**Kick-off: quarter-scale metal-gear digital servo**

Builders of large radio-controlled cars and walking robots keep stripping and overheating standard servos. They need a larger one: a position servo with metal gears that turns an output shaft to the angle its pulse signal commands. We plan 20,000 a year.

**Performance**
- At 6 V: 3.24 N m stall torque for seconds, and 60° in 0.27 s. At 4.8 V: 2.94 N m.
- Hold 3.3 kg on a 30 mm horn for good, with power on.
- Travel 180° for pulses of 0.5 to 2.5 ms, every 20 ms. If control fails, the output may go no more than 10° past either end.
- Free play at the output under 1.5°.

**Fit in customers' frames**
- Body passes a 67 × 31 mm opening, which has a relief 10 mm wide and 8 mm deep in one short end for the lead.
- Four fixing holes on 75 × 18.4 mm, for 6 mm rubber sleeves.
- Output axis on the long centre line, 18 mm from the pattern's middle towards the lead.
- At most 48 mm below the mounting face and 27 mm above it.
- Customers fit their own horn: 25-tooth spline, 8.8 mm across, M3 screw.
- Lead 300 mm long, with the usual keyed three-way plug at 2.54 mm, good for 3 A lasting and 5 A peak.

**Other**
- Mass under 220 g.
- Track dust and grit; no water rating.

We are a small-drives maker with our own assembly, machining, gear cutting and plastics moulding. Regular suppliers do die casting, stamping, sintering, heat treatment, rubber, circuit boards, motors and standard parts.

**Design reasoning**

## What the horn asks of the motor

Two loads count. Stall is 3.24 N m for seconds, or 108 N at a 30 mm horn. The lasting load is 3.3 kg × 9.81 × 0.03 m = 0.97 N m, so I design for 1 N m.

A 370-size brushed motor gives 27 mN m at 5.4 A and 11,000 rpm at 6 V. Its winding is 6 V / 5.4 A = 1.1 ohm. At 6 V the controller limits it to 3.9 A, under the plug's 5 A peak, which makes 19.5 mN m. At 4.8 V about 0.12 ohm of lead, bridge and shunt and up to 0.08 ohm of fuse leave it 3.7 A.

Four spur meshes at about 92.5 % each pass 73 %. Stall torque then needs a ratio of at least 3.24 / (0.0195 × 0.73) = 228. Speed needs 37 rpm at the output, so at most 11,000 / 37 = 297. I take 236.

## Four meshes folded onto two pins

Three meshes would need 6.2:1 each. An 11-tooth pinion of module 0.5 would then drive a 68-tooth wheel 34 mm across, wider than the opening. Four meshes of 53:10, 43:11, 43:11 and 35:12 fit.

Set out in a row, their centres add up to 56 mm. With the output 15 mm from one end, the motor would lie outside the body. So the train folds back: the first and third gears turn on one centre pin, and the second stands above the motor.

The motor stands upright under the gears. Lying down it would save 6.4 mm of depth, which the brief doesn't need, and would require a right-angle mesh.

The second gear's axis falls 0.9 mm from the motor's, so its pin cannot reach the deck through the motor pinion. A moulded hood bridges that pinion and carries the pin, and the second wheel is a top hat that turns round the hood. The hood is cut flat on one side, so that the first gear drops straight onto its pin.

The third wheel passes the output shaft's 10 mm shoulder with 0.3 mm to spare. With 45 teeth it would hit.

## Teeth that survive stall

The output wheel's teeth carry 3.24 / 0.01225 m = 264 N. Load falls stage by stage towards the motor, and materials follow it:

- The motor pinion and the first two wheels are brass.
- The third wheel is 42CrMo4 at 30 HRC, because its flanks see an estimated 1,230 MPa.
- The output gear is hard-drawn phosphor bronze.
- The three compound pinions are case-hardened 16MnCr5.

The last three meshes have 25° teeth. These undercut only below about 11 teeth, so small pinions need little profile shift.

All gears are turned and hobbed. The hob must run out, so the output gear has a 7.3 mm neck between bearing and spline. Around the M3 hole the neck sees 3,240 N mm / 74 mm³ = 44 MPa in torsion. Each compound pinion has its teeth turned down to a toothed spigot, which is pressed into a broached wheel. Torque goes through shape as well as friction.

## Holding the output shaft straight

The output runs in two ball bearings, 13.7 mm apart at their middles. The upper, 9 × 17 × 4, sits in the top case. The lower, 8 × 14 × 4, sits inside the gear's hub on a hollow post of the deck.

At stall the mesh pushes with 264 / cos 25° = 291 N and the horn, halfway up the spline, with 108 N. With both at their worst direction, the upper bearing takes about 260 N and the lower about 270 N. Their static ratings are about 660 and 390 N. The post's foot sees 270 N × 5.6 mm / 77 mm³ = 20 MPa.

The compound gears turn on hardened 3 mm pins. The centre pin bends to under 600 MPa at stall. Three of the four pin ends sit in brass bushes, which spread their load into the plastic; the fourth sits in the hood.

## Knowing the angle, and stopping without it

A 5 kilohm potentiometer sits under the deck on the output axis. Its shaft rises through the post into a nylon insert in the gear, so it reads the output itself and not the motor.

If control fails, a 3 mm steel pin on the output gear meets ribs in the top case about 5° beyond each end. The current limit may have failed too; the motor then draws at most 6 V / 1.23 ohm = 4.9 A and gives 3.36 × 4.9 / 3.9 = 4.2 N m. That presses the pin on with 4.2 / 0.0092 m = 457 N, over 2 × 3 mm: 76 MPa.

## A case in three mouldings

Die-cast aluminium would carry heat away better. But at the same thicknesses walls, roof, deck, floor and tabs come to about 29 cm³, and aluminium is 1.34 g/cm³ heavier than glass-filled nylon. That adds 39 g and takes 198.5 g to about 237 g, over the limit. So the case is PA6-GF30, injection moulded, which 20,000 a year justifies. The tall walls are about 1.6 to 1.8 mm, with 0.5° of draft.

The middle case holds the deck; a top and a bottom cover close it. Each seam has a lip and an O-ring of 1 mm cord in a 0.8 mm gap against grit. Six 2.2 × 45 screws run from the bottom cover through the middle case and reach 6.8 mm into the top, where they cut their own thread.

## Board, lead and wires

The control board lies in the bottom, 0.6 mm under the motor's nylon end cap, and is soldered straight to the motor's terminals. It comes with a resettable fuse, 4.5 × 3.2 mm, between the lead's pads and the motor. Ribs of the middle case nip it against pads of the cover. The three-core lead leaves through a rubber grommet that is squeezed in its notch and again on the cores. The potentiometer's wires are some 60 mm long and fold up, so the board can lie beside the case while it is soldered.

Motor, potentiometer, fuse, bearings, pins, screws, O-rings and plug are bought.

## Order of assembly and service

1. Press the gears together, and the bushes and upper bearing into their seats.
2. Fit potentiometer and motor from below; screw the motor from above.
3. Stand the pins in place and drop in the first gear. Only then press on the lower bearing, which overhangs that gear.
4. Add the second gear, the output gear and the third gear, grease them, and close the top.
5. Hold the top on and turn over. Solder the lead and the potentiometer's wires to the board, fit grommet and board, solder the motor's terminals, close the cover and drive the six screws.

For service, the same six screws free the top, and the gears come out without unsoldering anything. The first gear needs the lower bearing pulled off its post beforehand.

## Check against the brief

- **Stall torque:** not shown yet. 19.5 mN m × 236 × 0.73 = 3.36 N m at 6 V, only 4 % over 3.24 on a guessed efficiency, which must be measured. At 4.8 V the fuse's 0.08 ohm leaves a cold motor 4.8 / 1.31 = 3.66 A, or 3.36 × 3.66 / 3.9 = 3.15 N m. With the winding 45 °C warmer, 4.8 / 1.5 = 3.2 A gives 2.76 N m: missed. The ratio must rise to at least 252, or the winding's resistance fall. A fuse that is near tripping resists more, so 2.94 N m is still to be tested with the fuse in.
- **Speed at 6 V:** 11,000 / 236 = 47 rpm, or 0.21 s per 60° unloaded, against 0.27 s. Gear drag and the start from rest are left out, so the whole move is still to be timed.
- **Lasting load:** to be tested. 1 N m takes 1.2 A and leaves 1.2² × 1.1 = 1.6 W in the case.
- **Travel and overtravel:** drawn as 180° and about 5°, within the 10° allowed. Whether the ribs hold is open: their 76 MPa must be compared with the strength of hot PA6-GF30. The stop's impact at full speed is to be tested. If they yield, they must grow where the pin strikes.
- **Free play:** to be tested. The teeth give 0.5°; with pin play I estimate 0.9°.
- **Opening:** met, 66.1 × 30.2 mm. The grommet stands out 6 mm and is 7.6 mm wide, inside the relief.
- **Holes and output axis:** met, four 6 mm holes on 75 × 18.4 mm, and 18.05 mm.
- **Depth and height:** met, 43.4 mm below the mounting face and 24.2 mm above.
- **Spline, horn screw, lead and plug:** met in size, with 25 teeth 8.76 mm across, M3, 300 mm and three ways at 2.54 mm; the spline's fit in customers' horns is to be tested. Currents are 1.2 A lasting and 3.9 A peak, under the plug's 3 A and 5 A.
- **Mass:** met, 198.5 g.
- **Dust:** to be tested. The seams are sealed, but the shaft has only its bearing's shields.
- **Volume:** 20,000 a year suits moulds and hobbing. Not costed.

Weak spots that stay open: at stall the bronze flanks reach an estimated 880 MPa, pass first yield and bed in, so stall is a rating for seconds. How many stalls they bear must be shown; if too few, the output gear must be of harder metal. At 1 N m they see 880 × √(1/3.24) = 490 MPa. Pulse control, current limit and heat fold-back depend on firmware still to be written. There is no brake, so holding a load needs power.

One hazard I don't accept: if the controller fails with the bridge on, the motor stalls on its stop. Without a fuse it would put 4.9² × 1.1 = 26 W into a closed nylon case, which can burn a hand or start a fire. So the board's supply runs through a resettable fuse. At 20 °C it holds 2 A and trips at 4 A; at 60 °C I estimate 1.4 A and 2.8 A. At 6 V the failed bridge draws 6 / 1.31 = 4.6 A, enough to trip it cold if it lasts. At 4.8 V it draws 3.7 A, which is sure to trip only a warm fuse. At both voltages the current falls as the winding heats: 45 °C more adds about 0.19 ohm, and 6 V then drives only 6 / 1.5 = 4 A. Before release the fuse must therefore be shown to trip on a lasting stall at both voltages, tested in a stalled servo, yet to pass 3.9 A for seconds and 1.2 A for good, tested in a warm one. Since 4.8 V may never trip it cold, the motor also needs a thermal cut-out, which isn't in the model yet.

design.py (build123d, millimetres) builds the pieces and their assembly, and ends with product, the parts list, where each made piece names the folder of its shop programs. Its other words: bodies: what moves as one, the first standing still; joins: how the copies of a body hold; joints: a tree, each at 0 in the pose drawn; couples: gears, screws, belts and cables; cables: drawn only; order: each copy with the way it comes from, and how far; show: about six seconds of the product at work; yearly: how many are made in a year; spec: the ratings, loads, sizes and flows of such a product; drives: what moves each axis; tools: tool points with their payload. Part 1 of 2:

FILE: design.py
"""Quarter-scale metal-gear digital servo: 3.24 N m and 0.27 s per 60 degrees at 6 V."""

from collections import namedtuple
from functools import cache
from math import acos, atan2, cos, degrees, pi, radians, sin, tan

from build123d import *


# ---- Case. Heights count from the crowns of the case screws, on which the servo stands.
CASE_L, CASE_W, CASE_H = 66.1, 30.2, 57.1
CORNER_R, EDGE_R = 1.5, 0.8
WALL, DRAFT, LEAD_IN = 1.7, 0.5, 0.3
BASE_Z = 0.3
ROOF_Z = BASE_Z + CASE_H
LOWER_SEAM_Z, UPPER_SEAM_Z, SEAM_GAP = 3.0, 38.0, 0.8
MIDDLE_Z = LOWER_SEAM_Z + SEAM_GAP
SKIRT_Z = UPPER_SEAM_Z + SEAM_GAP
LIP_INSET, LIP_T, LIP_H, LIP_PLAY = 1.2, 1.0, 2.0, 0.08  # spigot lips of both seams
LOWER_LIP_Z, UPPER_LIP_Z = LOWER_SEAM_Z + LIP_H, UPPER_SEAM_Z + LIP_H
ORING_D, ORING_CORD = 56, 1.0  # squeezed by a fifth when the lips bottom

# Case screws; the far row mirrors the near one
SCREW_D, SCREW_L, SCREW_HEAD_D, SCREW_HEAD_H = 2.2, 45, 4.2, 1.8
SCREW_X, SCREW_MID_X, SCREW_Y = 30.0, -8.2, 12.05
SCREWS = [(x, side * SCREW_Y) for x in (-SCREW_X, SCREW_MID_X, SCREW_X) for side in (-1, 1)]
SCREW_CLEAR_D, SCREW_PILOT_D, SCREW_BOSS_D = 2.4, 1.85, 4.4
SCREW_TUBE_D, SCREW_TUBE_BORE = 5.8, 3.3
NOTCH_W, NOTCH_BEVEL, NOTCH_PAD_D = 4.8, 0.5, 7.6
FLOOR_T = 1.5

# Top case
TOP_INSET = 0.1
TAB_Z, TAB_T, TAB_SPAN, TAB_R, ROOT_R = 43.4, 3.9, 83.2, 1.4, 0.4
MOUNT_X, MOUNT_Y, MOUNT_D, MOUNT_SLOT = 37.5, 9.2, 6.0, 3.6
RIB_W, RIB_H, RIB_RAMP = 3.0, 2.0, 2.4
STEP_X, STEP_Z = 23.2, 51.5
LOBE_X, LOBE_Y, LOBE_R, LOBE_LEDGE = 19.2, -0.5, 6.2, 0.8
PAD_X0, PAD_X1, PAD_Y0, PAD_H = -3.4, 22.5, -14.1, 1.4
LABEL_X, LABEL_Y, LABEL_L, LABEL_W, LABEL_DEPTH = 9.8, -4.2, 14.0, 16.2, 0.3
PIT_X, PIT_Y, PIT_D, PIT_DEPTH, PIP_D = 5.2, -0.4, 3.0, 0.4, 1.2
BOSS_D, BOSS_H, BOSS_EDGE_R = 21.8, 3.0, 1.0
RING_D, RING_H, SHAFT_HOLE_D = 14.6, 0.5, 9.5

# ---- Gear train, 236:1
# At 3.24 N m the last three wheels bear 95, 260 and 155 MPa at their roots and 620, 1230 and 880 on their flanks:
# they are of brass, of steel at 30 HRC and of hard-drawn bronze, and their 25 degree teeth need little shift.
# The middle meshes take most of their backlash from the wheels, so that the small hardened pinions keep their tip lands; the output has 0.9 degrees of play.
Gear = namedtuple("Gear", "module teeth shift backlash pressure_angle", defaults=(0.0, 20))
MOTOR_PINION, WHEEL_1 = Gear(0.4, 10, 0.4, 0.01), Gear(0.4, 53, -0.4, 0.07)
PINION_1 = PINION_2 = Gear(0.5, 11, 0.2, 0.025, 25)
WHEEL_2 = WHEEL_3 = Gear(0.5, 43, -0.2, 0.075, 25)
PINION_3, OUTPUT_WHEEL = Gear(0.7, 12, 0.1, 0.05, 25), Gear(0.7, 35, -0.1, 0.0, 25)
SPLINE = Gear(0.3, 25, 1.1)

OUTPUT_X = -CASE_L / 2 + 15
CENTRE_X = OUTPUT_X + OUTPUT_WHEEL.module * (OUTPUT_WHEEL.teeth + PINION_3.teeth) / 2
SECOND_X = CENTRE_X + WHEEL_3.module * (WHEEL_3.teeth + PINION_2.teeth) / 2
MOTOR_X = CENTRE_X + WHEEL_1.module * (WHEEL_1.teeth + MOTOR_PINION.teeth) / 2
TRAVEL, OVERTRAVEL = 90, 5  # each way from neutral, and on to the stop ribs
HORN_R = 30  # of the user's horn

# Deck, pins and bushes
DECK_Z0, DECK_Z1 = 35.2, 37.0
PIN_D, CENTRE_PIN_L, SECOND_PIN_L, PIN_END_PLAY = 3.0, 20, 14, 0.5  # ground to h5, and to 0.1 in length
BUSH_D, BUSH_L, BUSH_BORE, BUSH_BOSS_D, BUSH_PROUD, BUSH_PRESS = 5.0, 2.4, 3.01, 8.0, 0.3, 0.04
BUSH_KNURL = 0.1  # a side; its crests rise as far and bite into the seat
LOWER_BUSH_Z = 36.0
PIN_CEILING_Z = LOWER_BUSH_Z + CENTRE_PIN_L + PIN_END_PLAY
SECOND_PIN_Z = PIN_CEILING_Z - PIN_END_PLAY - SECOND_PIN_L
UPPER_BUSH_Z = PIN_CEILING_Z - BUSH_L
FLOAT, OUTPUT_FLOAT, WHEEL_GAP = 0.1, 0.2, 0.5  # at each thrust face, over the output's shoulder, and between wheels that overlap

# Compound gears. A pinion's teeth are turned down to a spigot that is pressed into its wheel.
PINION_BORE, SPIGOT_PRESS, GEAR_EDGE = 3.03, 0.04, 0.2  # the bore closes a little under the pressed wheel
WHEEL_1_T, WHEEL_2_T, WHEEL_3_T = 1.6, 2.2, 3.2
SPIGOT_1_D, SPIGOT_2_D, SPIGOT_3_D, SPIGOT_2_L = 5.7, 5.7, 8.5, 3.2
PINION_1_L, PINION_2_L = 4.6, SPIGOT_2_L + WHEEL_GAP + WHEEL_3_T
HAT_D, HAT_BORE = 13.0, 10.6
GEAR_1_Z = LOWER_BUSH_Z + BUSH_L + FLOAT
GEAR_3_Z = GEAR_1_Z + PINION_1_L + FLOAT
PINION_3_L = UPPER_BUSH_Z - FLOAT - GEAR_3_Z
PINION_2_Z = UPPER_BUSH_Z - FLOAT - PINION_2_L
WHEEL_2_Z = GEAR_1_Z + WHEEL_1_T + WHEEL_GAP
WHEEL_3_Z = GEAR_3_Z + PINION_3_L - WHEEL_3_T

# Hood over the motor pinion, which carries the second pin; gear 1 drops straight past its open side
HOOD_D, HOOD_BOSS_D, HOOD_BORE, HOOD_OPEN, HOOD_CEILING_Z, HOOD_T = 9.2, 5.8, 3.03, 1.5, 40.9, 1.4
HOOD_TOP_Z = PINION_2_Z - 2 * FLOAT

# Output gear and its bearings
Bearing = namedtuple("Bearing", "bore outside width")
LOWER_BEARING, UPPER_BEARING = Bearing(8, 14, 4), Bearing(9, 17, 4)  # MR148 and 689
LOWER_BEARING_Z, UPPER_BEARING_Z = 40.6, 54.3
RING_T, RING_RELIEF = 1.1, 0.4
POST_SHOULDER_D, POST_BORE, POST_ROOT_R, SEAT_COLLAR_D = 9.4, 4.4, 0.8, 20.0
POST_PRESS, SEAT_PRESS, BEARING_PLAY = 0.05, 0.08, 0.01  # each bearing is tight on the case over the moulding's whole scatter, and slips on the gear
HUB_D, SHOULDER_D = 17.0, 10.0
OUTPUT_WHEEL_Z, OUTPUT_WHEEL_T = GEAR_3_Z, WHEEL_3_Z - WHEEL_GAP - GEAR_3_Z
SPLINE_Z, TIP_Z, SPLINE_CHAMFER = ROOF_Z + BOSS_H + RING_H, 67.6, 0.6
NECK_D = 7.3  # room for the spline's cutter to run out; it lies wholly above the bearing
HORN_SCREW_D, HORN_DRILL_D, HORN_THREAD_L, HORN_DRILL_L, HORN_SINK = 3.0, 2.5, 7.0, 9.0, 0.4  # M3 horn screw
STOP_PIN_D, STOP_PIN_L, STOP_PIN_R, STOP_PIN_IN, STOP_HOLE_D = 3.0, 8, 9.2, 4.5, 2.98
STOP_RIB_Y, STOP_RIB_T, STOP_RIB_END_X = 8.6, 3.0, SCREW_MID_X - 1.0
INSERT_L, INSERT_W, INSERT_H, INSERT_CORNER_R, INSERT_PRESS = 8.0, 6.2, 3.6, 1.6, 0.06
INSERT_PLAY, BEAD_R, BEAD_Y, BEAD_CRUSH = 0.12, 0.3, 1.0, 0.03  # a side round the potentiometer's shaft, and the beads that bridge it and press on the shaft

# Motor, size 370
MOTOR_D, MOTOR_L, MOTOR_CAP_L, MOTOR_BOSS_D, MOTOR_BOSS_H, MOTOR_SHAFT_D = 24.4, 30.8, 2.0, 6.4, 1.6, 2.0
MOTOR_SCREW_Y, MOTOR_SCREW_D, MOTOR_SCREW_L, MOTOR_SCREW_CLEAR_D, MOTOR_THREAD_L = 8.5, 3.0, 5, 3.2, 4
MOTOR_PEG_X, MOTOR_PEG_D, MOTOR_PEG_H, PEG_PLAY = 8.5, 2.0, 1.5, 0.3  # a peg of the deck in the can's third hole fixes the polarity
MOTOR_TAB_Y, MOTOR_TAB_W, MOTOR_TAB_T, MOTOR_TAB_L, MOTOR_TAB_IN = 8.5, 2.0, 0.4, 2.2, 1.0
MOTOR_PINION_Z, MOTOR_PINION_L, MOTOR_KNURL_D = 37.4, 3.0, 2.04
ARMATURE_D, ARMATURE_L, ARMATURE_Z, COMMUTATOR_D, COMMUTATOR_L = 16.6, 14.0, -20.0, 5.0, 5.0
CRADLE_PLAY, CRADLE_T, CRADLE_H, CRADLE_OPEN = 0.15, 1.3, 14.0, 7.5

# Potentiometer
POT_W, POT_H, POT_COLLAR_D, POT_COLLAR_H, POT_PLAY, POT_WALL = 13.0, 6.5, 6.0, 1.2, 0.1, 1.3
POT_SHAFT_D, POT_FLAT, POT_SHAFT_L, POT_FLAT_L = 4.0, 3.2, 12.8, 4.4
POT_PEG_X, POT_PEG_D, POT_PEG_H = -5.0, 1.5, 0.8  # its locating peg seats one way only
POT_LUG_X, POT_LUG_PITCH, POT_LUG_L = -4.5, 2.54, 3.0
POT_WIRE_D, POT_WIRE_BEND, POT_WIRE_X0, POT_WIRE_X1 = 0.9, 3.5, -24.5, -8.0
POT_SCREW_Y, POT_SCREW_L, POT_SCREW_HEAD_D = 8.8, 6, 6.5
POT_PROUD = 0.15  # of its seat, so that the screws' heads clamp it

# Control board. A rib on each screw tube nips it against a pad of the cover, 0.6 under the motor's nylon end cap.
BOARD_L, BOARD_W, BOARD_T, BOARD_Z, BOARD_NOTCH_R, BOARD_BOSS_HOLE_D = 59.0, 25.2, 1.0, 2.8, 2.7, 7.0
BOARD_RIB_L, BOARD_RIB_T, BOARD_NIP = 4.3, 1.4, 0.04
LEAD_PAD_X, POT_PAD_X, POT_PAD_Y, PAD_PITCH = -25.5, -22.4, 7.2, 2.54
LEAD_HOLE_D, POT_HOLE_D, MOTOR_HOLE_D = 1.1, 0.8, 2.2
FUSE_X, FUSE_L, FUSE_W, FUSE_T = -19.0, 4.5, 3.2, 1.2  # size 1812, between the lead's pads and the motor

# Lead and grommet
CORE_D, LEAD_Z = 1.7, 5.5
GROMMET_L, GROMMET_ROOT, GROMMET_TIP = 6.0, (7.0, 4.2), (6.6, 3.0)
GROMMET_FLANGE, GROMMET_FLANGE_T = (7.6, 4.6), 1.0
GROMMET_NOTCH_W, GROMMET_NOTCH_H = 6.6, 2 * (LEAD_Z - MIDDLE_Z)
GROMMET_SQUEEZE, GROMMET_SLIT = 0.2, 0.8  # in its notch and again on the cores, which it holds against a pull
PLUG_L, PLUG_W, PLUG_T = 14.0, 7.9, 2.7  # JR servo plug, 3 ways at 2.54
COIL_CENTRE, COIL_R0, COIL_R1, COIL_START, COIL_SWEEP = (-88, 42), 34, 14, -105, -540  # slack of the 300 lead

BOTTOM = (Align.CENTER, Align.CENTER, Align.MIN)
TOP = (Align.CENTER, Align.CENTER, Align.MAX)


# ---- Shared features
def lean(height):
    """What a drafted wall gives way over that height."""
    return height * tan(radians(DRAFT))


def outline(inset=0.0):
    """The case's plan, drawn in by inset."""
    with BuildSketch() as plan:
        RectangleRounded(CASE_L - 2 * inset, CASE_W - 2 * inset, max(CORNER_R - inset, 0.8))
    return plan.sketch


def discs(diameter, places):
    with BuildSketch() as plan:
        with Locations(*places):
            Circle(diameter / 2)
    return plan.sketch


def panel(x0, x1, y0, y1, radius):
    with BuildSketch() as plan:
        with Locations(((x0 + x1) / 2, (y0 + y1) / 2)):
            RectangleRounded(x1 - x0, y1 - y0, radius)
    return plan.sketch


def drafted(plan, z0, z1, edge=0.0, bevel=0.0):
    """The plan at z0, extruded to z1 with draft; its far edge is rounded by edge or chamfered by bevel."""
    up = z1 > z0
    with BuildPart() as body:
        for face in plan.faces():
            face = face if (face.normal_at().Z > 0) == up else -face
            extrude(Pos(0, 0, z0) * face, abs(z1 - z0), taper=DRAFT)
        far = body.edges().group_by(Axis.Z)[-1 if up else 0]
        if edge:
            fillet(far, edge)
        if bevel:
            chamfer(far, bevel)
    return body.part


def turned(profile):
    """A profile of (radius, z) revolved about z."""
    with BuildPart() as body:
        with BuildSketch(Plane.XZ):
            with BuildLine():
                Polyline(*profile, close=True)
            make_face()
        revolve(axis=Axis.Z)
    return body.part


def seat(x, y, diameter, mouth_z, floor_z, draft=False):
    """A bore with a lead-in at its mouth; one that fits something is straight."""
    r, way = diameter / 2, 1 if floor_z > mouth_z else -1
    floor_r = r - draft * lean(abs(floor_z - mouth_z))
    return Pos(x, y) * turned([(0, mouth_z), (r + LEAD_IN, mouth_z), (r, mouth_z + way * LEAD_IN), (floor_r, floor_z), (0, floor_z)])


def root_blend(diameter, radius):
    """The round between a post and the floor z = 0 that it stands on."""
    r = diameter / 2 - 0.05
    with BuildPart() as blend:
        with BuildSketch(Plane.XZ):
            Rectangle(r + radius, radius, align=Align.MIN)
            with Locations((r + radius, radius)):
                Circle(radius, mode=Mode.SUBTRACT)
        revolve(axis=Axis.Z)
    return blend.part


def polar(radius, angle):
    return radius * cos(angle), radius * sin(angle)


def tip_d(gear):
    return gear.module * (gear.teeth + 2 + 2 * gear.shift)


def root_d(gear):
    return gear.module * (gear.teeth - 2.5 + 2 * gear.shift)


def base_d(gear):
    return gear.module * gear.teeth * cos(radians(gear.pressure_angle))


def half_tooth(gear, radius):
    """Half the angle that an involute tooth takes at that radius."""
    at_pitch, here = radians(gear.pressure_angle), acos(min(base_d(gear) / 2 / radius, 1))
    thickness = gear.module * (pi / 2 + 2 * gear.shift * tan(at_pitch)) - gear.backlash
    return thickness / (gear.module * gear.teeth) + tan(at_pitch) - at_pitch - tan(here) + here


def gap_edges(gear):
    """The floor and flanks of the gap that follows the tooth on +x, and the two points at which they leave the blank."""
    root, tip, pitch = root_d(gear) / 2, tip_d(gear) / 2 + 0.02, 2 * pi / gear.teeth
    start = max(root, base_d(gear) / 2)
    radii, foot = (start, start + 0.4 * (tip - start), tip), half_tooth(gear, start)
    falling = [polar(r, half_tooth(gear, r)) for r in radii]
    rising = [polar(r, pitch - half_tooth(gear, r)) for r in radii]
    with BuildLine() as gap:
        ThreePointArc(*falling)
        ThreePointArc(polar(root, foot), polar(root, pitch / 2), polar(root, pitch - foot))
        ThreePointArc(*rising)
        if start > root:
            Line(polar(root, foot), falling[0])
            Line(polar(root, pitch - foot), rising[0])
    return gap.edges(), Vector(falling[-1]), Vector(rising[-1])


def tooth_gaps(gear):
    """What the hob takes from a blank."""
    edges, first, last = gap_edges(gear)
    land = Edge.make_line((first.X, -first.Y), first)
    teeth = Wire([edge.rotate(Axis.Z, k * 360 / gear.teeth) for k in range(gear.teeth) for edge in (land, *edges)])
    return Face(Wire.make_circle(tip_d(gear) / 2 + 1), [teeth])


def pilot_d(pinion):
    """The drilled hole that a wheel's broach starts from."""
    return round(root_d(pinion) + 0.4, 1)


def toothed_hole(pinion, spigot_d):
    """The broached hole that grips a pinion's toothed spigot by its tips and flanks."""
    inner, outer = pilot_d(pinion) / 2 - 0.1, (spigot_d - SPIGOT_PRESS) / 2
    foot, head = half_tooth(pinion, inner) + 0.02 / inner, half_tooth(pinion, outer) + 0.02 / outer
    with BuildSketch() as way:
        with BuildLine():
            Polyline(polar(outer, -head), polar(inner, -foot), polar(inner, foot), polar(outer, head))
            ThreePointArc(polar(outer, head), (outer, 0), polar(outer, -head))
        make_face()
    with BuildSketch() as hole:
        Circle(pilot_d(pinion) / 2)
        with PolarLocations(0, pinion.teeth):
            add(way.sketch)
    return hole.sketch


def meshed(driver, driver_angle, toward, follower):
    """The angle at which a follower, lying toward that bearing, meshes with its driver."""
    return toward + 180 - (180 - driver.teeth * (toward - driver_angle)) / follower.teeth


def band(diameter, z0, z1, edge=GEAR_EDGE):
    """The outside of a turned disc with both edges broken."""
    r = diameter / 2
    return [(r - edge, z0), (r, z0 + edge), (r, z1 - edge), (r - edge, z1)]


# ---- Case
@cache
def top_skin():
    """The top case before it is hollowed; the mould parts at the tabs' underside."""
    half_l, half_w, pad_z, tab_top = CASE_L / 2 - TOP_INSET, CASE_W / 2 - TOP_INSET, ROOF_Z + PAD_H, TAB_Z + TAB_T
    with BuildSketch() as pad:
        add(panel(PAD_X0, PAD_X1, PAD_Y0, 0, 0.6))
        add(panel(PAD_X0, LOBE_X + 0.6, PAD_Y0, LOBE_Y + LOBE_R - 0.05, 0.6))
        add(discs(2 * LOBE_R, [(LOBE_X, LOBE_Y)]))
    with BuildSketch() as mounts:
        with GridLocations(2 * MOUNT_X, 2 * MOUNT_Y, 2, 2):
            Circle(MOUNT_D / 2)
        with GridLocations(TAB_SPAN, 2 * MOUNT_Y, 2, 2):
            Rectangle(TAB_SPAN - 2 * MOUNT_X, MOUNT_SLOT)
    with BuildPart() as skin:
        # Tabs with their slotted holes and ribs
        add(drafted(panel(-TAB_SPAN / 2, TAB_SPAN / 2, -half_w, half_w, TAB_R), TAB_Z, tab_top))
        add(drafted(mounts.sketch, tab_top, TAB_Z), mode=Mode.SUBTRACT)
        toe = TAB_SPAN / 2 - 0.2
        with BuildSketch(Plane.XZ):
            Polygon((-toe, tab_top), (toe, tab_top), (toe - RIB_RAMP, tab_top + RIB_H), (RIB_RAMP - toe, tab_top + RIB_H), align=None)
        extrude(amount=RIB_W / 2, both=True)
        # Blends at the tabs' roots
        blend_x = half_l - lean(TAB_T + ROOT_R) + ROOT_R
        with BuildSketch(Plane.XZ.shift_origin((0, 0, tab_top))):
            Rectangle(2 * blend_x, ROOT_R, align=(Align.CENTER, Align.MIN))
            with Locations((-blend_x, ROOT_R), (blend_x, ROOT_R)):
                Circle(ROOT_R, mode=Mode.SUBTRACT)
        extrude(amount=half_w - CORNER_R, both=True)
        # Skirt, stepped gear room and its lobe
        add(drafted(outline(TOP_INSET), TAB_Z, SKIRT_Z))
        add(drafted(outline(TOP_INSET), TAB_Z, STEP_Z, edge=0.3))
        add(drafted(panel(-half_l, STEP_X, -half_w, half_w, CORNER_R - TOP_INSET), TAB_Z, ROOF_Z, edge=EDGE_R))
        add(drafted(discs(2 * (LOBE_R + LOBE_LEDGE), [(LOBE_X, LOBE_Y)]), STEP_Z - 1, ROOF_Z, edge=EDGE_R / 2))
        # Pad with the label's recess, and the pit with its pip
        add(drafted(pad.sketch, ROOF_Z - 1, pad_z, edge=0.25))
        with Locations((LABEL_X, LABEL_Y, pad_z)):
            Box(LABEL_L, LABEL_W, LABEL_DEPTH, align=TOP, mode=Mode.SUBTRACT)
        with Locations((PIT_X, PIT_Y, pad_z - LABEL_DEPTH)):
            Cone(PIT_D / 2 - PIT_DEPTH, PIT_D / 2, PIT_DEPTH, align=TOP, mode=Mode.SUBTRACT)
            Cone(PIP_D / 2, PIP_D / 4, PIT_DEPTH, align=TOP)
        # Output boss and its ring
        add(drafted(discs(BOSS_D, [(OUTPUT_X, 0)]), ROOF_Z, ROOF_Z + BOSS_H, edge=BOSS_EDGE_R))
        add(Pos(OUTPUT_X, 0, ROOF_Z) * root_blend(BOSS_D, ROOT_R))
        add(drafted(discs(RING_D, [(OUTPUT_X, 0)]), ROOF_Z + BOSS_H, ROOF_Z + BOSS_H + RING_H, edge=0.2))
    return skin.part


def make_top_case():
    half_l, half_w, ceiling = CASE_L / 2 - WALL, CASE_W / 2 - WALL, ROOF_Z - WALL
    pins = [(CENTRE_X, 0), (SECOND_X, 0)]
    seat_floor = UPPER_BEARING_Z + UPPER_BEARING.width
    stop_y, stop_x = polar(STOP_PIN_R, radians(OVERTRAVEL))
    with BuildSketch() as stops:  # each cups the pin and is braced against a screw boss
        for side in (-1, 1):
            add(panel(OUTPUT_X + stop_x + 0.4, STOP_RIB_END_X, *sorted((side * STOP_RIB_Y, side * (STOP_RIB_Y + STOP_RIB_T))), 0.3))
            with Locations((OUTPUT_X + stop_x - FLOAT, side * stop_y)):
                Circle(STOP_PIN_D / 2 + FLOAT / 2, mode=Mode.SUBTRACT)
    with BuildPart() as room:
        add(drafted(outline(WALL), UPPER_LIP_Z, STEP_Z - WALL))
        add(drafted(panel(-half_l, STEP_X - WALL, -half_w, half_w, 0.8), UPPER_LIP_Z, ceiling))
        add(drafted(discs(2 * (LOBE_R - WALL / 2), [(LOBE_X, LOBE_Y)]), STEP_Z - WALL - 1, ceiling))
        add(drafted(panel(PAD_X0 + WALL, PAD_X1 - WALL, PAD_Y0 + WALL, LOBE_Y + LOBE_R - WALL, 1), ceiling - 1, ceiling + PAD_H))
        # What hangs from the roof: screw bosses, bush bosses, the bearing's collar and two stop ribs
        add(drafted(discs(SCREW_BOSS_D + 2 * lean(ROOF_Z - UPPER_LIP_Z), SCREWS), ROOF_Z, UPPER_LIP_Z), mode=Mode.SUBTRACT)
        add(drafted(discs(BUSH_BOSS_D, pins), ROOF_Z, UPPER_BUSH_Z + BUSH_PROUD), mode=Mode.SUBTRACT)
        add(drafted(discs(SEAT_COLLAR_D, [(OUTPUT_X, 0)]), ROOF_Z, UPPER_BEARING_Z), mode=Mode.SUBTRACT)
        add(drafted(stops.sketch, ROOF_Z, OUTPUT_WHEEL_Z + OUTPUT_WHEEL_T + WHEEL_GAP), mode=Mode.SUBTRACT)
    with BuildPart() as case:
        add(top_skin())
        add(room.part, mode=Mode.SUBTRACT)
        add(drafted(outline(LIP_INSET - LIP_PLAY), SKIRT_Z, UPPER_LIP_Z), mode=Mode.SUBTRACT)
        # Bearing seat; the relief keeps its shoulder off the inner ring
        add(seat(OUTPUT_X, 0, UPPER_BEARING.outside - SEAT_PRESS, UPPER_BEARING_Z, seat_floor), mode=Mode.SUBTRACT)
        with Locations((OUTPUT_X, 0, seat_floor)):
            Cylinder(UPPER_BEARING.bore / 2 + RING_T + RING_RELIEF, RING_RELIEF, align=BOTTOM, mode=Mode.SUBTRACT)
            Cylinder(SHAFT_HOLE_D / 2, BOSS_H + RING_H, align=BOTTOM, mode=Mode.SUBTRACT)
        for x, y in pins:
            add(seat(x, y, BUSH_D - BUSH_PRESS, UPPER_BUSH_Z + BUSH_PROUD, PIN_CEILING_Z), mode=Mode.SUBTRACT)
        for x, y in SCREWS:
            add(seat(x, y, SCREW_PILOT_D, UPPER_LIP_Z, ceiling if x < STEP_X else STEP_Z - WALL, draft=True), mode=Mode.SUBTRACT)
    return case.part


def notch_for_grommet():
    with BuildPart() as notch:
        with Locations((-CASE_L / 2, 0, MIDDLE_Z)):
            Box(4 * WALL, GROMMET_NOTCH_W, GROMMET_NOTCH_H, align=BOTTOM)
    return notch.part


@cache
def middle_skin():
    """The middle case as its upper mould half forms it: walls, lip and all that stands on the deck."""
    post_r, post_top = (LOWER_BEARING.bore + POST_PRESS) / 2, LOWER_BEARING_Z + LOWER_BEARING.width - 0.2
    boss_r, ring_r = HOOD_BOSS_D / 2, root_d(PINION_2) / 2
    with BuildPart() as hood:  # only the plain ring inside the second pinion's teeth bears on its boss
        add(drafted(discs(HOOD_D, [(MOTOR_X, 0)]), DECK_Z1, HOOD_CEILING_Z + HOOD_T))
        add(Pos(SECOND_X, 0) * turned([(0, HOOD_CEILING_Z), (boss_r, HOOD_CEILING_Z), (boss_r - lean(HOOD_TOP_Z - HOOD_CEILING_Z), HOOD_TOP_Z - boss_r + ring_r),
                                       (ring_r, HOOD_TOP_Z), (0, HOOD_TOP_Z)]))
        add(drafted(panel(CENTRE_X, MOTOR_X - HOOD_OPEN + lean(HOOD_TOP_Z - DECK_Z1), -HOOD_D, HOOD_D, 1), HOOD_TOP_Z, DECK_Z1), mode=Mode.SUBTRACT)
        add(seat(SECOND_X, 0, HOOD_BORE, HOOD_TOP_Z, SECOND_PIN_Z), mode=Mode.SUBTRACT)
    with BuildPart() as skin:
        add(drafted(outline(), MIDDLE_Z, UPPER_SEAM_Z))
        add(drafted(outline(LIP_INSET), UPPER_SEAM_Z, UPPER_LIP_Z, bevel=0.2))
        # The deck and what stands on it
        add(drafted(outline(LIP_INSET + LIP_T), UPPER_LIP_Z, DECK_Z1), mode=Mode.SUBTRACT)
        add(drafted(discs(SCREW_BOSS_D - 2 * LEAD_IN / 3, SCREWS), DECK_Z1, UPPER_LIP_Z) & drafted(outline(LIP_INSET + LIP_T / 2), DECK_Z1, UPPER_LIP_Z))
        add(drafted(discs(BUSH_BOSS_D, [(CENTRE_X, 0)]), DECK_Z1, LOWER_BUSH_Z + BUSH_L - BUSH_PROUD))
        # Post of the lower bearing
        add(drafted(discs(POST_SHOULDER_D, [(OUTPUT_X, 0)]), DECK_Z1, LOWER_BEARING_Z))
        add(Pos(OUTPUT_X, 0, DECK_Z1) * root_blend(POST_SHOULDER_D, POST_ROOT_R))
        add(Pos(OUTPUT_X, 0) * turned([(0, DECK_Z1), (post_r, DECK_Z1), (post_r, post_top - LEAD_IN), (post_r - LEAD_IN, post_top), (0, post_top)]))
        add(hood.part)
        add(seat(CENTRE_X, 0, BUSH_D - BUSH_PRESS, LOWER_BUSH_Z + BUSH_L - BUSH_PROUD, LOWER_BUSH_Z), mode=Mode.SUBTRACT)
        with Locations(*[(x, y, DECK_Z0) for x, y in SCREWS]):
            Cylinder(SCREW_CLEAR_D / 2, UPPER_LIP_Z - DECK_Z0, align=BOTTOM, mode=Mode.SUBTRACT)
    return skin.part


@cache
def pinion_room():
    """The motor's pilot hole, which runs on under the hood"""
    r = MOTOR_BOSS_D / 2 + 0.03
    return Pos(MOTOR_X, 0) * turned([(0, DECK_Z0), (r + LEAD_IN, DECK_Z0), (r, DECK_Z0 + LEAD_IN), (r, DECK_Z1), (r - 0.15, HOOD_CEILING_Z), (0, HOOD_CEILING_Z)])


def make_middle_case():
    pot_z, pocket, cradle_z = DECK_Z0 - POT_H + POT_PROUD, POT_W / 2 + POT_PLAY, DECK_Z0 - CRADLE_H
    pot_screws = [(OUTPUT_X, side * POT_SCREW_Y) for side in (-1, 1)]
    bore_d = MOTOR_D + 2 * CRADLE_PLAY
    with BuildPart() as cradle:  # two curved walls, each tied to both sides
        add(drafted(discs(bore_d + 2 * CRADLE_T, [(MOTOR_X, 0)]), DECK_Z0, cradle_z))
        add(drafted(panel(MOTOR_X - CRADLE_OPEN - CRADLE_T, MOTOR_X + CRADLE_OPEN + CRADLE_T, -CASE_W, CASE_W, 1), DECK_Z0, cradle_z))
        add(drafted(panel(MOTOR_X - CRADLE_OPEN - lean(CRADLE_H), MOTOR_X + CRADLE_OPEN + lean(CRADLE_H), -2 * CASE_W, 2 * CASE_W, 1), cradle_z, DECK_Z0), mode=Mode.SUBTRACT)
        add(drafted(discs(bore_d + 2 * lean(CRADLE_H), [(MOTOR_X, 0)]), cradle_z, DECK_Z0), mode=Mode.SUBTRACT)
    with BuildPart() as pot_seat:
        add(drafted(panel(OUTPUT_X - pocket - POT_WALL, OUTPUT_X + pocket + POT_WALL, -pocket - POT_WALL, pocket + POT_WALL, 1.5), DECK_Z0, pot_z))
        add(drafted(discs(SCREW_BOSS_D + 0.2, pot_screws), DECK_Z0, pot_z))
        pocket += lean(POT_H)
        add(drafted(panel(OUTPUT_X - pocket, OUTPUT_X + pocket, -pocket, pocket, 0.5), pot_z, DECK_Z0), mode=Mode.SUBTRACT)
    with BuildSketch() as rib_plan:  # each points inward across the corner of its pad
        for x, y in SCREWS:
            with Locations(Location((x, y), degrees(atan2(-y / abs(y), -x / abs(x))))):
                RectangleRounded(BOARD_RIB_L, BOARD_RIB_T, 0.4, align=(Align.MIN, Align.CENTER))
    with BuildPart() as board_ribs:
        add(drafted(rib_plan.sketch, DECK_Z0, BOARD_Z + BOARD_T - BOARD_NIP))
        add(drafted(discs(2 * BOARD_NOTCH_R + FLOAT, SCREWS), BOARD_Z, LOWER_LIP_Z), mode=Mode.SUBTRACT)
    with BuildPart() as room:
        add(drafted(outline(WALL + 0.1), LOWER_LIP_Z, DECK_Z0))
        add(drafted(discs(MOTOR_PEG_D, [(MOTOR_X + MOTOR_PEG_X, 0)]), DECK_Z0, DECK_Z0 - MOTOR_PEG_H, bevel=LEAD_IN), mode=Mode.SUBTRACT)
        add(drafted(discs(SCREW_TUBE_D, SCREWS), DECK_Z0, LOWER_LIP_Z), mode=Mode.SUBTRACT)
        add(cradle.part, mode=Mode.SUBTRACT)
        add(pot_seat.part, mode=Mode.SUBTRACT)
    with BuildPart() as case:
        add(middle_skin())
        add(room.part, mode=Mode.SUBTRACT)
        add(drafted(outline(LIP_INSET - LIP_PLAY), MIDDLE_Z, LOWER_LIP_Z), mode=Mode.SUBTRACT)
        add(board_ribs.part)
        add(drafted(discs(SCREW_TUBE_BORE, SCREWS), LOWER_LIP_Z, DECK_Z0), mode=Mode.SUBTRACT)
        add(pinion_room(), mode=Mode.SUBTRACT)
        add(notch_for_grommet(), mode=Mode.SUBTRACT)
        with Locations(*[(MOTOR_X, side * MOTOR_SCREW_Y, DECK_Z0) for side in (-1, 1)]):
            Cylinder(MOTOR_SCREW_CLEAR_D / 2, DECK_Z1 - DECK_Z0, align=BOTTOM, mode=Mode.SUBTRACT)
        add(seat(OUTPUT_X, 0, POT_COLLAR_D + 0.05, DECK_Z0, DECK_Z0 + POT_COLLAR_H + 0.1), mode=Mode.SUBTRACT)
        add(seat(OUTPUT_X + POT_PEG_X, 0, POT_PEG_D + PEG_PLAY, DECK_Z0, DECK_Z0 + POT_PEG_H + 2 * FLOAT), mode=Mode.SUBTRACT)
        add(drafted(discs(POST_BORE + 0.1, [(OUTPUT_X, 0)]), DECK_Z0, LOWER_BEARING_Z + LOWER_BEARING.width), mode=Mode.SUBTRACT)
        for x, y in pot_screws:
            add(seat(x, y, SCREW_PILOT_D, pot_z, pot_z + POT_SCREW_L + 0.8, draft=True), mode=Mode.SUBTRACT)
    return case.part


def head_notches(width, places=SCREWS):
    """A notch round each screw head, open to the nearest sides."""
    with BuildSketch() as plan:
        for x, y in places:
            out_x = 0 if x == SCREW_MID_X else NOTCH_W * x / abs(x)
            with Locations((x + out_x / 2, y + NOTCH_W / 2 * y / abs(y))):
                RectangleRounded(width + abs(out_x), width + NOTCH_W, 0.4 * width)
    return plan.sketch


def make_bottom_cover():
    floor_z = BASE_Z + FLOOR_T
    with BuildPart() as tray:
        add(drafted(outline(LIP_INSET + LIP_T), LOWER_LIP_Z, floor_z))
        add(drafted(head_notches(NOTCH_PAD_D), floor_z, BOARD_Z), mode=Mode.SUBTRACT)
        add(drafted(discs(SCREW_BOSS_D + 0.4, SCREWS), BOARD_Z, LOWER_LIP_Z), mode=Mode.SUBTRACT)
    with BuildPart() as cover:
        add(drafted(outline(), LOWER_SEAM_Z, BASE_Z, edge=EDGE_R))
        add(drafted(outline(LIP_INSET), LOWER_SEAM_Z, LOWER_LIP_Z, bevel=0.2))
        add(tray.part, mode=Mode.SUBTRACT)
        add(drafted(head_notches(NOTCH_W), BASE_Z, SCREW_HEAD_H), mode=Mode.SUBTRACT)
        for place in SCREWS:
            loft([Pos(0, 0, BASE_Z + rise) * head_notches(NOTCH_W + 2 * flare, [place]) for rise, flare in ((0, NOTCH_BEVEL), (2 * NOTCH_BEVEL, -NOTCH_BEVEL / 2))], mode=Mode.SUBTRACT)
        add(notch_for_grommet(), mode=Mode.SUBTRACT)
        with Locations(*SCREWS):
            Cylinder(SCREW_CLEAR_D / 2, LOWER_LIP_Z, align=BOTTOM, mode=Mode.SUBTRACT)
    return cover.part


def lead_way():
    """The grommet's hole, a lobe for each core."""
    with BuildSketch() as hole:
        with GridLocations(CORE_D, 0, 3, 1):
            Circle((CORE_D - GROMMET_SQUEEZE) / 2)
        Rectangle(2 * CORE_D, GROMMET_SLIT)
    return hole.sketch


def make_grommet():
    """Along x, with x = 0 on the case's end face and z = 0 in the middle of the lead."""
    neck_l = LIP_INSET + LIP_T + 0.05
    with BuildPart() as grommet:
        with BuildSketch(Plane.YZ.offset(-GROMMET_L)):
            RectangleRounded(*GROMMET_TIP, 0.8)
        with BuildSketch(Plane.YZ.offset(-GROMMET_FLANGE_T)):
            RectangleRounded(*GROMMET_ROOT, 0.8)
        loft()
        with BuildSketch(Plane.YZ):
            RectangleRounded(*GROMMET_FLANGE, 0.8)
        extrude(amount=-GROMMET_FLANGE_T)
        # Neck and inner flange
        with BuildSketch(Plane.YZ):
            Rectangle(GROMMET_NOTCH_W + GROMMET_SQUEEZE, GROMMET_NOTCH_H + GROMMET_SQUEEZE)
        extrude(amount=neck_l)
        with BuildSketch(Plane.YZ.offset(neck_l)):
            RectangleRounded(*GROMMET_FLANGE, 0.8)
        extrude(amount=GROMMET_FLANGE_T)
        extrude(Plane.YZ * lead_way(), GROMMET_L, both=True, mode=Mode.SUBTRACT)
    return grommet.part


def make_case_o_ring():
    """As it lies stretched round a lip."""
    path = outline(LIP_INSET).wire().offset_2d(ORING_CORD / 2)
    with BuildPart() as ring:
        with BuildSketch(Plane(path @ 0, z_dir=path % 0)):
            Circle(ORING_CORD / 2)
        sweep(path=path)
    return ring.part


# ---- Gears. Each stands on z = 0; the outlines are (radius, z) from the lower face to the upper.
def pinion_outline(gear, length, spigot_d, spigot_l):
    r, s = tip_d(gear) / 2, spigot_d / 2
    return [(s - GEAR_EDGE, 0), (s, GEAR_EDGE), (s, spigot_l), (r, spigot_l), (r, length - GEAR_EDGE), (r - GEAR_EDGE, length)]


def pinion(gear, length, spigot_d, spigot_l):
    with BuildPart() as part:
        add(turned([(PINION_BORE / 2, 0), *pinion_outline(gear, length, spigot_d, spigot_l), (PINION_BORE / 2, length)]))
        extrude(tooth_gaps(gear), length, dir=(0, 0, 1), mode=Mode.SUBTRACT)
    return part.part


def make_first_pinion():
    return pinion(PINION_1, PINION_1_L, SPIGOT_1_D, WHEEL_1_T)


def make_second_pinion():
    return pinion(PINION_2, PINION_2_L, SPIGOT_2_D, SPIGOT_2_L)


def make_third_pinion():
    return pinion(PINION_3, PINION_3_L, SPIGOT_3_D, WHEEL_3_T)


def flat_wheel(gear, thickness, its_pinion, spigot_d):
    with BuildPart() as part:
        add(turned([(0, 0), *band(tip_d(gear), 0, thickness), (0, thickness)]))
        extrude(tooth_gaps(gear), thickness, dir=(0, 0, 1), mode=Mode.SUBTRACT)
        extrude(toothed_hole(its_pinion, spigot_d), thickness, dir=(0, 0, 1), mode=Mode.SUBTRACT)
    return part.part


def make_first_wheel():
    return flat_wheel(WHEEL_1, WHEEL_1_T, PINION_1, SPIGOT_1_D)


def make_third_wheel():
    return flat_wheel(WHEEL_3, WHEEL_3_T, PINION_3, SPIGOT_3_D)


HAT_CEILING = PINION_2_Z - WHEEL_2_Z
HAT_H = HAT_CEILING + SPIGOT_2_L
HAT_OUTLINE = [*band(tip_d(WHEEL_2), 0, WHEEL_2_T), (HAT_D / 2, WHEEL_2_T), (HAT_D / 2, HAT_H - LEAD_IN), (HAT_D / 2 - LEAD_IN, HAT_H)]
HAT_HOLLOW = [(HAT_BORE / 2 + LEAD_IN, 0), (HAT_BORE / 2, LEAD_IN), (HAT_BORE / 2, HAT_CEILING)]


def make_second_wheel():
    """The top hat, which stands over the hood."""
    with BuildPart() as part:
        add(turned([*HAT_OUTLINE, (0, HAT_H), (0, HAT_CEILING), *reversed(HAT_HOLLOW)]))
        extrude(tooth_gaps(WHEEL_2), WHEEL_2_T, dir=(0, 0, 1), mode=Mode.SUBTRACT)
        extrude(toothed_hole(PINION_2, SPIGOT_2_D), HAT_H, dir=(0, 0, 1), mode=Mode.SUBTRACT)
    return part.part


def make_motor_pinion():
    with BuildPart() as part:
        add(turned([(MOTOR_SHAFT_D / 2, 0), *band(tip_d(MOTOR_PINION), 0, MOTOR_PINION_L), (MOTOR_SHAFT_D / 2, MOTOR_PINION_L)]))
        extrude(tooth_gaps(MOTOR_PINION), MOTOR_PINION_L, dir=(0, 0, 1), mode=Mode.SUBTRACT)
    return part.part


def make_pin_bush():
    """Knurled outside. The pin enters at its upper end, which is also the gear's thrust face."""
    with BuildPart() as part:
        add(turned([(BUSH_BORE / 2, 0), *band(BUSH_D, 0, BUSH_L),
                    (BUSH_BORE / 2 + GEAR_EDGE, BUSH_L), (BUSH_BORE / 2, BUSH_L - GEAR_EDGE)]))
    return part.part


# Heights on the output gear, from its hub's lower face
HUB_L = OUTPUT_WHEEL_Z - LOWER_BEARING_Z
WHEEL_TOP = HUB_L + OUTPUT_WHEEL_T
JOURNAL_FOOT, SPLINE_FOOT, OUTPUT_L = UPPER_BEARING_Z - OUTPUT_FLOAT - LOWER_BEARING_Z, SPLINE_Z - LOWER_BEARING_Z, TIP_Z - LOWER_BEARING_Z
JOURNAL_TOP = UPPER_BEARING_Z + UPPER_BEARING.width - LOWER_BEARING_Z
POCKET_FOOT = LOWER_BEARING.width + RING_RELIEF
JOURNAL_D, RELIEF_D = UPPER_BEARING.bore - BEARING_PLAY, LOWER_BEARING.outside - 2 * RING_T - 0.2
HUB_OUTLINE = [(HUB_D / 2 - LEAD_IN, 0), (HUB_D / 2, LEAD_IN), (HUB_D / 2, HUB_L), *band(tip_d(OUTPUT_WHEEL), HUB_L, WHEEL_TOP)]
SHAFT_OUTLINE = [(SHOULDER_D / 2, WHEEL_TOP), (SHOULDER_D / 2, JOURNAL_FOOT), (JOURNAL_D / 2, JOURNAL_FOOT), (JOURNAL_D / 2, JOURNAL_TOP - FLOAT),
                 (tip_d(SPLINE) / 2, JOURNAL_TOP), (tip_d(SPLINE) / 2, OUTPUT_L - 1.5 * SPLINE_CHAMFER), (tip_d(SPLINE) / 2 - SPLINE_CHAMFER, OUTPUT_L)]
HUB_SEAT_R = (LOWER_BEARING.outside + BEARING_PLAY) / 2
HUB_HOLLOW = [(HUB_SEAT_R + LEAD_IN, 0), (HUB_SEAT_R, LEAD_IN), (HUB_SEAT_R, LOWER_BEARING.width), (RELIEF_D / 2, LOWER_BEARING.width), (RELIEF_D / 2, POCKET_FOOT)]
STOP_HOLE_L = STOP_PIN_IN + 0.6


def drill_point(diameter):
    return diameter / 2 / tan(radians(59))


def insert_outline(press=0.0):
    """Round at one end and square at the other, so that the insert goes in one way only."""
    half_l, r = (INSERT_L + press) / 2, (INSERT_W + press) / 2
    with BuildSketch() as plan:
        with BuildLine():
            FilletPolyline((half_l - r, r), (-half_l, r), (-half_l, -r), (half_l - r, -r), radius=INSERT_CORNER_R + press / 2)
            ThreePointArc((half_l - r, -r), (half_l, 0), (half_l - r, r))
        make_face()
    return plan.sketch


def make_output_gear():
    horn_r, core_r, stop_r = HORN_SCREW_D / 2, HORN_DRILL_D / 2, STOP_HOLE_D / 2
    thread_end, drill_end = OUTPUT_L - HORN_THREAD_L, OUTPUT_L - HORN_DRILL_L
    horn_hole = [(horn_r + HORN_SINK, OUTPUT_L), (horn_r, OUTPUT_L - HORN_SINK), (horn_r, thread_end), (core_r, thread_end),
                 (core_r, drill_end), (0, drill_end - drill_point(HORN_DRILL_D))]
    with BuildPart() as part:
        add(turned([*HUB_OUTLINE, *SHAFT_OUTLINE, *horn_hole, (0, POCKET_FOOT), *reversed(HUB_HOLLOW)]))
        add(turned([(NECK_D / 2, JOURNAL_TOP), (JOURNAL_D, JOURNAL_TOP), (JOURNAL_D, SPLINE_FOOT), (NECK_D / 2, SPLINE_FOOT)]), mode=Mode.SUBTRACT)
        extrude(Pos(0, 0, HUB_L) * tooth_gaps(OUTPUT_WHEEL), OUTPUT_WHEEL_T, dir=(0, 0, 1), mode=Mode.SUBTRACT)
        extrude(Pos(0, 0, SPLINE_FOOT) * tooth_gaps(SPLINE), OUTPUT_L - SPLINE_FOOT, dir=(0, 0, 1), mode=Mode.SUBTRACT)
        # Keyed pocket of the drive insert and hole of the stop pin
        extrude(Pos(0, 0, POCKET_FOOT) * insert_outline(), INSERT_H, dir=(0, 0, 1), mode=Mode.SUBTRACT)
        hole = [(0, 0), (stop_r, 0), (stop_r, -STOP_HOLE_L), (0, -STOP_HOLE_L - drill_point(STOP_HOLE_D))]
        add(Pos(-STOP_PIN_R, 0, WHEEL_TOP) * turned(hole), mode=Mode.SUBTRACT)
    return part.part


def flatted(diameter, across):
    """The section of the potentiometer's shaft."""
    with BuildSketch() as section:
        Circle(diameter / 2)
        with Locations((across - diameter / 2, 0)):
            Rectangle(diameter, diameter, align=(Align.MIN, Align.CENTER), mode=Mode.SUBTRACT)
    return section.sketch


def make_drive_insert():
    """Its hole stays free of the shaft when it is pressed in; three thin beads close on the shaft, take out the play and let it slide."""
    flat_x, stand_off = POT_FLAT - POT_SHAFT_D / 2, BEAD_R - BEAD_CRUSH
    with BuildPart() as part:
        extrude(insert_outline(INSERT_PRESS), INSERT_H, dir=(0, 0, 1))
        chamfer(part.edges().group_by(Axis.Z)[-1], LEAD_IN)
        extrude(flatted(POT_SHAFT_D + 2 * INSERT_PLAY, POT_FLAT + 2 * INSERT_PLAY), INSERT_H, dir=(0, 0, 1), mode=Mode.SUBTRACT)
        chamfer(part.faces().sort_by(Axis.Z)[0].inner_wires()[0].edges(), LEAD_IN)
        with Locations((flat_x + stand_off, BEAD_Y), (flat_x + stand_off, -BEAD_Y), (-POT_SHAFT_D / 2 - stand_off, 0)):
            add(turned([(0, LEAD_IN), (BEAD_R, 3 * LEAD_IN), (BEAD_R, INSERT_H), (0, INSERT_H)]))
    return part.part


# ---- Control board
LEAD_PADS = [(LEAD_PAD_X, k * PAD_PITCH) for k in (1, 0, -1)]  # signal, plus, ground
POT_PADS = [(POT_PAD_X, POT_PAD_Y + k * PAD_PITCH) for k in (1, 0, -1)]  # 3.3 V, wiper, ground
MOTOR_PADS = [(MOTOR_X, side * MOTOR_TAB_Y) for side in (1, -1)]


def board_outline():
    with BuildSketch() as plan:
        Rectangle(BOARD_L, BOARD_W)
        with Locations(*SCREWS):
            Circle(BOARD_NOTCH_R, mode=Mode.SUBTRACT)
        with Locations((MOTOR_X, 0)):
            Circle(BOARD_BOSS_HOLE_D / 2, mode=Mode.SUBTRACT)
    return plan.sketch


def make_control_board():
    with BuildPart() as part:
        extrude(board_outline(), BOARD_T, dir=(0, 0, 1))
        for diameter, pads in ((LEAD_HOLE_D, LEAD_PADS), (POT_HOLE_D, POT_PADS), (MOTOR_HOLE_D, MOTOR_PADS)):
            with Locations(*pads):
                Cylinder(diameter / 2, BOARD_T, align=BOTTOM, mode=Mode.SUBTRACT)
    return part.part


# ---- Bought parts
def make_motor_can():
    """Its front face lies on z = 0."""
    can_l = MOTOR_L - MOTOR_CAP_L
    with BuildPart() as part:
        Cylinder(MOTOR_D / 2, can_l, align=TOP)
        fillet(part.edges().group_by(Axis.Z)[-1], 0.6)
        Cylinder(MOTOR_BOSS_D / 2, MOTOR_BOSS_H, align=BOTTOM)
        with Locations((0, 0, MOTOR_BOSS_H)):
            Cylinder(MOTOR_SHAFT_D / 2 + 0.02, can_l, align=TOP, mode=Mode.SUBTRACT)
        # The room between the magnets
        with Locations((0, 0, -MOTOR_THREAD_L - 1)):
            Cylinder(ARMATURE_D / 2 + 0.4, can_l, align=TOP, mode=Mode.SUBTRACT)
        with Locations(*[(0, side * MOTOR_SCREW_Y, 0) for side in (-1, 1)]):
            Cylinder(MOTOR_SCREW_D / 2, MOTOR_THREAD_L, align=TOP, mode=Mode.SUBTRACT)
        with Locations((MOTOR_PEG_X, 0)):
            Cylinder((MOTOR_PEG_D + PEG_PLAY) / 2, MOTOR_THREAD_L, align=TOP, mode=Mode.SUBTRACT)
    return part.part


def make_motor_end_cap():
    """Nylon; it carries the rear bearing and the terminals, and keeps the steel can from the board. Its outer face lies on z = 0."""
    with BuildPart() as part:
        Cylinder(MOTOR_D / 2, MOTOR_CAP_L, align=BOTTOM)
        fillet(part.edges().group_by(Axis.Z)[0], 0.6)
        Cylinder(MOTOR_BOSS_D / 2, MOTOR_BOSS_H, align=TOP)
        Cylinder(MOTOR_SHAFT_D / 2 + 0.02, MOTOR_CAP_L, align=BOTTOM, mode=Mode.SUBTRACT)
        with Locations(*[(0, side * MOTOR_TAB_Y) for side in (-1, 1)]):
            Box(MOTOR_TAB_W, MOTOR_TAB_T, MOTOR_TAB_IN, align=BOTTOM, mode=Mode.SUBTRACT)
    return part.part


def motor_terminal():
    with BuildPart() as part:
        with Locations((0, 0, MOTOR_TAB_IN)):
            Box(MOTOR_TAB_W, MOTOR_TAB_T, MOTOR_TAB_IN + MOTOR_TAB_L, align=TOP)
    return part.part


def make_motor_plus_terminal():
    return motor_terminal()


def make_motor_minus_terminal():
    return motor_terminal()


def make_motor_rotor():
    """Shaft with its knurled end, three-pole armature and commutator."""
    foot, tip = FLOAT - MOTOR_L, MOTOR_PINION_Z + MOTOR_PINION_L - DECK_Z0
    with BuildPart() as part:
        add(turned([(0, foot), *band(MOTOR_SHAFT_D, foot, tip), (0, tip)]))
        add(turned([(0, tip - MOTOR_PINION_L), *band(MOTOR_KNURL_D, tip - MOTOR_PINION_L, tip), (0, tip)]))
        with BuildSketch(Plane.XY.offset(ARMATURE_Z)):
            Circle(ARMATURE_D / 2)
            with PolarLocations(ARMATURE_D / 2, 3):
                Rectangle(COMMUTATOR_D, MOTOR_SHAFT_D, mode=Mode.SUBTRACT)
        extrude(amount=ARMATURE_L)
        with Locations((0, 0, ARMATURE_Z - 3)):
            Cylinder(COMMUTATOR_D / 2, COMMUTATOR_L, align=TOP)
    return part.part

def make_potentiometer_body():
    """Its front face lies on z = 0."""
    with BuildPart() as part:
        with BuildSketch():
            RectangleRounded(POT_W, POT_W, 1)
        extrude(amount=-POT_H)
        Cylinder(POT_COLLAR_D / 2, POT_COLLAR_H, align=BOTTOM)
        with Locations((POT_PEG_X, 0)):
            Cylinder(POT_PEG_D / 2, POT_PEG_H, align=BOTTOM)
        with Locations((0, 0, POT_COLLAR_H)):
            Cylinder(POT_SHAFT_D / 2 + 0.02, POT_H, align=TOP, mode=Mode.SUBTRACT)
        with Locations(*[(POT_LUG_X, k * POT_LUG_PITCH, -POT_H) for k in (-1, 0, 1)]):
            Box(0.4, 1.2, POT_LUG_L, align=TOP)
    return part.part


def make_potentiometer_shaft():
    foot = POT_COLLAR_H - POT_H + FLOAT
    with BuildPart() as part:
        with Locations((0, 0, foot)):
            Cylinder(POT_SHAFT_D / 2, POT_SHAFT_L - POT_FLAT_L - foot, align=BOTTOM)
        extrude(Pos(0, 0, POT_SHAFT_L - POT_FLAT_L) * flatted(POT_SHAFT_D, POT_FLAT), POT_FLAT_L, dir=(0, 0, 1))
        chamfer(part.edges().group_by(Axis.Z)[-1], LEAD_IN)
    return part.part


def make_supply_fuse():
    """It lies on z = 0."""
    with BuildPart() as part:
        Box(FUSE_L, FUSE_W, FUSE_T, align=BOTTOM)
    return part.part


def inner_ring(bearing):
    r = bearing.bore / 2
    return turned([(r + 0.15, 0), (r + RING_T - 0.2, 0), (r + RING_T - 0.2, bearing.width), (r + 0.15, bearing.width), (r, bearing.width - 0.15), (r, 0.15)])


def outer_ring(bearing):
    race, shield, w = bearing.outside / 2 - RING_T, bearing.bore / 2 + RING_T - 0.17, bearing.width
    return turned([(race, 0), *band(bearing.outside, 0, w, 0.15), (race, w), (race, w - 0.3), (shield, w - 0.3), (shield, 0.3), (race, 0.3)])


def dowel(diameter, length):
    return turned([(0, 0), *band(diameter, 0, length), (0, length)])


def screw(diameter, length, head_d, head_h, point, washer_d=0.0):
    """A cross-recessed pan head on z = 0, its shank toward -z."""
    with BuildPart() as part:
        Cylinder(head_d / 2, head_h, align=BOTTOM)
        fillet(part.edges().group_by(Axis.Z)[-1], 0.42 * head_h)
        with BuildSketch(Plane.XY.offset(head_h)):
            Rectangle(0.55 * head_d, 0.12 * head_d)
            Rectangle(0.12 * head_d, 0.55 * head_d)
        extrude(amount=-0.6 * head_h, mode=Mode.SUBTRACT)
        if washer_d:
            Cylinder(washer_d / 2, 0.5, align=BOTTOM)
        r = diameter / 2
        add(turned([(0, 0), (r, 0), (r, point - length), (r - point / 2, -length), (0, -length)]))
    return part.part


def make_case_screw():
    return screw(SCREW_D, SCREW_L, SCREW_HEAD_D, SCREW_HEAD_H, 1.8)


def make_motor_screw():
    """ISO 7045, with a patch of thread locker."""
    return screw(MOTOR_SCREW_D, MOTOR_SCREW_L, 5.6, 2.4, 0.4)


def make_potentiometer_screw():
    return screw(SCREW_D, POT_SCREW_L, SCREW_HEAD_D, SCREW_HEAD_H, 1.0, POT_SCREW_HEAD_D)


def make_plug():
    """It lies on z = 0; the lead enters at x = 0, and two bevels key it."""
    with BuildPart() as part:
        Box(PLUG_L, PLUG_W, PLUG_T, align=(Align.MIN, Align.CENTER, Align.MIN))
        chamfer(part.edges().filter_by(Axis.X).group_by(Axis.Z)[-1], 0.6)
        for x, side in ((0, CORE_D), (PLUG_L, 1.0)):
            with Locations(*[(x, k * PAD_PITCH, PLUG_T / 2) for k in (-1, 0, 1)]):
                Box(6, side, side, mode=Mode.SUBTRACT)
    return part.part


# ---- The lead's way: points of its middle core, each with its heading
def coil_point(share):
    angle, radius = radians(COIL_START + share * COIL_SWEEP), COIL_R0 + share * (COIL_R1 - COIL_R0)
    x, y = polar(radius, angle)
    return (COIL_CENTRE[0] + x, COIL_CENTRE[1] + y, max(PLUG_T / 2, 7 - 45 * share)), (sin(angle), -cos(angle), -0.15 * (share == 0))


GROMMET_X = -CASE_L / 2
LEAD_WAY = [((GROMMET_X + 3, 0, LEAD_Z), (-1, 0, 0)), ((GROMMET_X - GROMMET_L, 0, LEAD_Z), (-1, 0, 0)), ((-49, 0, 9.4), (-1, 0, 0.5)),
            ((-60, 0.5, 13), (-1, 0.08, 0.12)), ((-76, 3.5, 12), (-1, 0.2, -0.18)), *[coil_point(k / 12) for k in range(13)]]
PLUG_AT, PLUG_HEADING = LEAD_WAY[-1]


def lead_core(k, finish):
    """Core k, from its pad on the board through the grommet to the plug."""
    through = [["case", [LEAD_PAD_X, k * PAD_PITCH, BOARD_Z + BOARD_T + 0.6], [-1, 0.3 * -k, 0.4]]]
    for at, heading in LEAD_WAY:
        pitch = PAD_PITCH if at == PLUG_AT else CORE_D
        across = Vector(heading[1], -heading[0], 0).normalized() * (k * pitch)
        through.append(["case", list(Vector(at) + across), list(heading)])
    return {"d": CORE_D, "finish": finish, "through": through}


def pot_wire(k, finish):
    """Some 60 long, so that the board lies beside the case while it is soldered; it folds in three runs as the board goes in."""
    lug_x, lug_z, r = OUTPUT_X + POT_LUG_X, DECK_Z0 - POT_H - POT_LUG_L, POT_WIRE_BEND
    # x, share of the way across to the pad, z, heading
    way = [(lug_x, 0, lug_z, (0, 0, -1)), (lug_x + r, 0, lug_z - r, (1, 0, 0)), (POT_WIRE_X1, 0, lug_z - r, (1, 0, 0)),
           (POT_WIRE_X1 + r, 0, lug_z - 2 * r, (0, 0, -1)), (POT_WIRE_X1, 0, lug_z - 3 * r, (-1, 0, 0)),
           (POT_WIRE_X0, 0.4, lug_z - 3 * r, (-1, 0.3, 0)), (POT_WIRE_X0 - r, 0.6, lug_z - 4 * r, (0, 0.3, -1)),
           (POT_WIRE_X0 - r / 4, 0.85, lug_z - 5 * r, (1, 0.3, -0.5)), (POT_PAD_X, 1, BOARD_Z + BOARD_T, (0, 0, -1))]
    return {"d": POT_WIRE_D, "finish": finish,
            "through": [["case", [x, share * POT_PAD_Y + k * PAD_PITCH, z], list(heading)] for x, share, z, heading in way]}


GEAR_3_ANGLE = meshed(OUTPUT_WHEEL, 0, 0, PINION_3)
GEAR_2_ANGLE = meshed(WHEEL_3, GEAR_3_ANGLE, 0, PINION_2)
GEAR_1_ANGLE = meshed(WHEEL_2, GEAR_2_ANGLE, 180, PINION_1)
ROTOR_ANGLE = meshed(WHEEL_1, GEAR_1_ANGLE, 0, MOTOR_PINION)

if __name__ == "__main__":
    bush, o_ring = make_pin_bush(), make_case_o_ring()
    case_screw, motor_screw, pot_screw = make_case_screw(), make_motor_screw(), make_potentiometer_screw()
    upside_down = Rot(180, 0, 0)
    assembly = Compound(children=[
        Location((0, 0, 0)) * make_middle_case(),  # Middle case-1
        Location((0, 0, 0)) * make_top_case(),  # Top case-1
        Location((0, 0, 0)) * make_bottom_cover(),  # Bottom cover-1
        *[Location((0, 0, z + SEAM_GAP / 2)) * o_ring for z in (LOWER_SEAM_Z, UPPER_SEAM_Z)],  # Case O-ring
        *[Location((x, y, SCREW_HEAD_H)) * upside_down * case_screw for x, y in SCREWS],  # Case screw
        Location((GROMMET_X, 0, LEAD_Z)) * make_grommet(),  # Grommet-1
        Location((CENTRE_X, 0, LOWER_BUSH_Z)) * bush,  # Pin bush-1
        *[Location((x, 0, PIN_CEILING_Z)) * upside_down * bush for x in (CENTRE_X, SECOND_X)],  # Pin bush
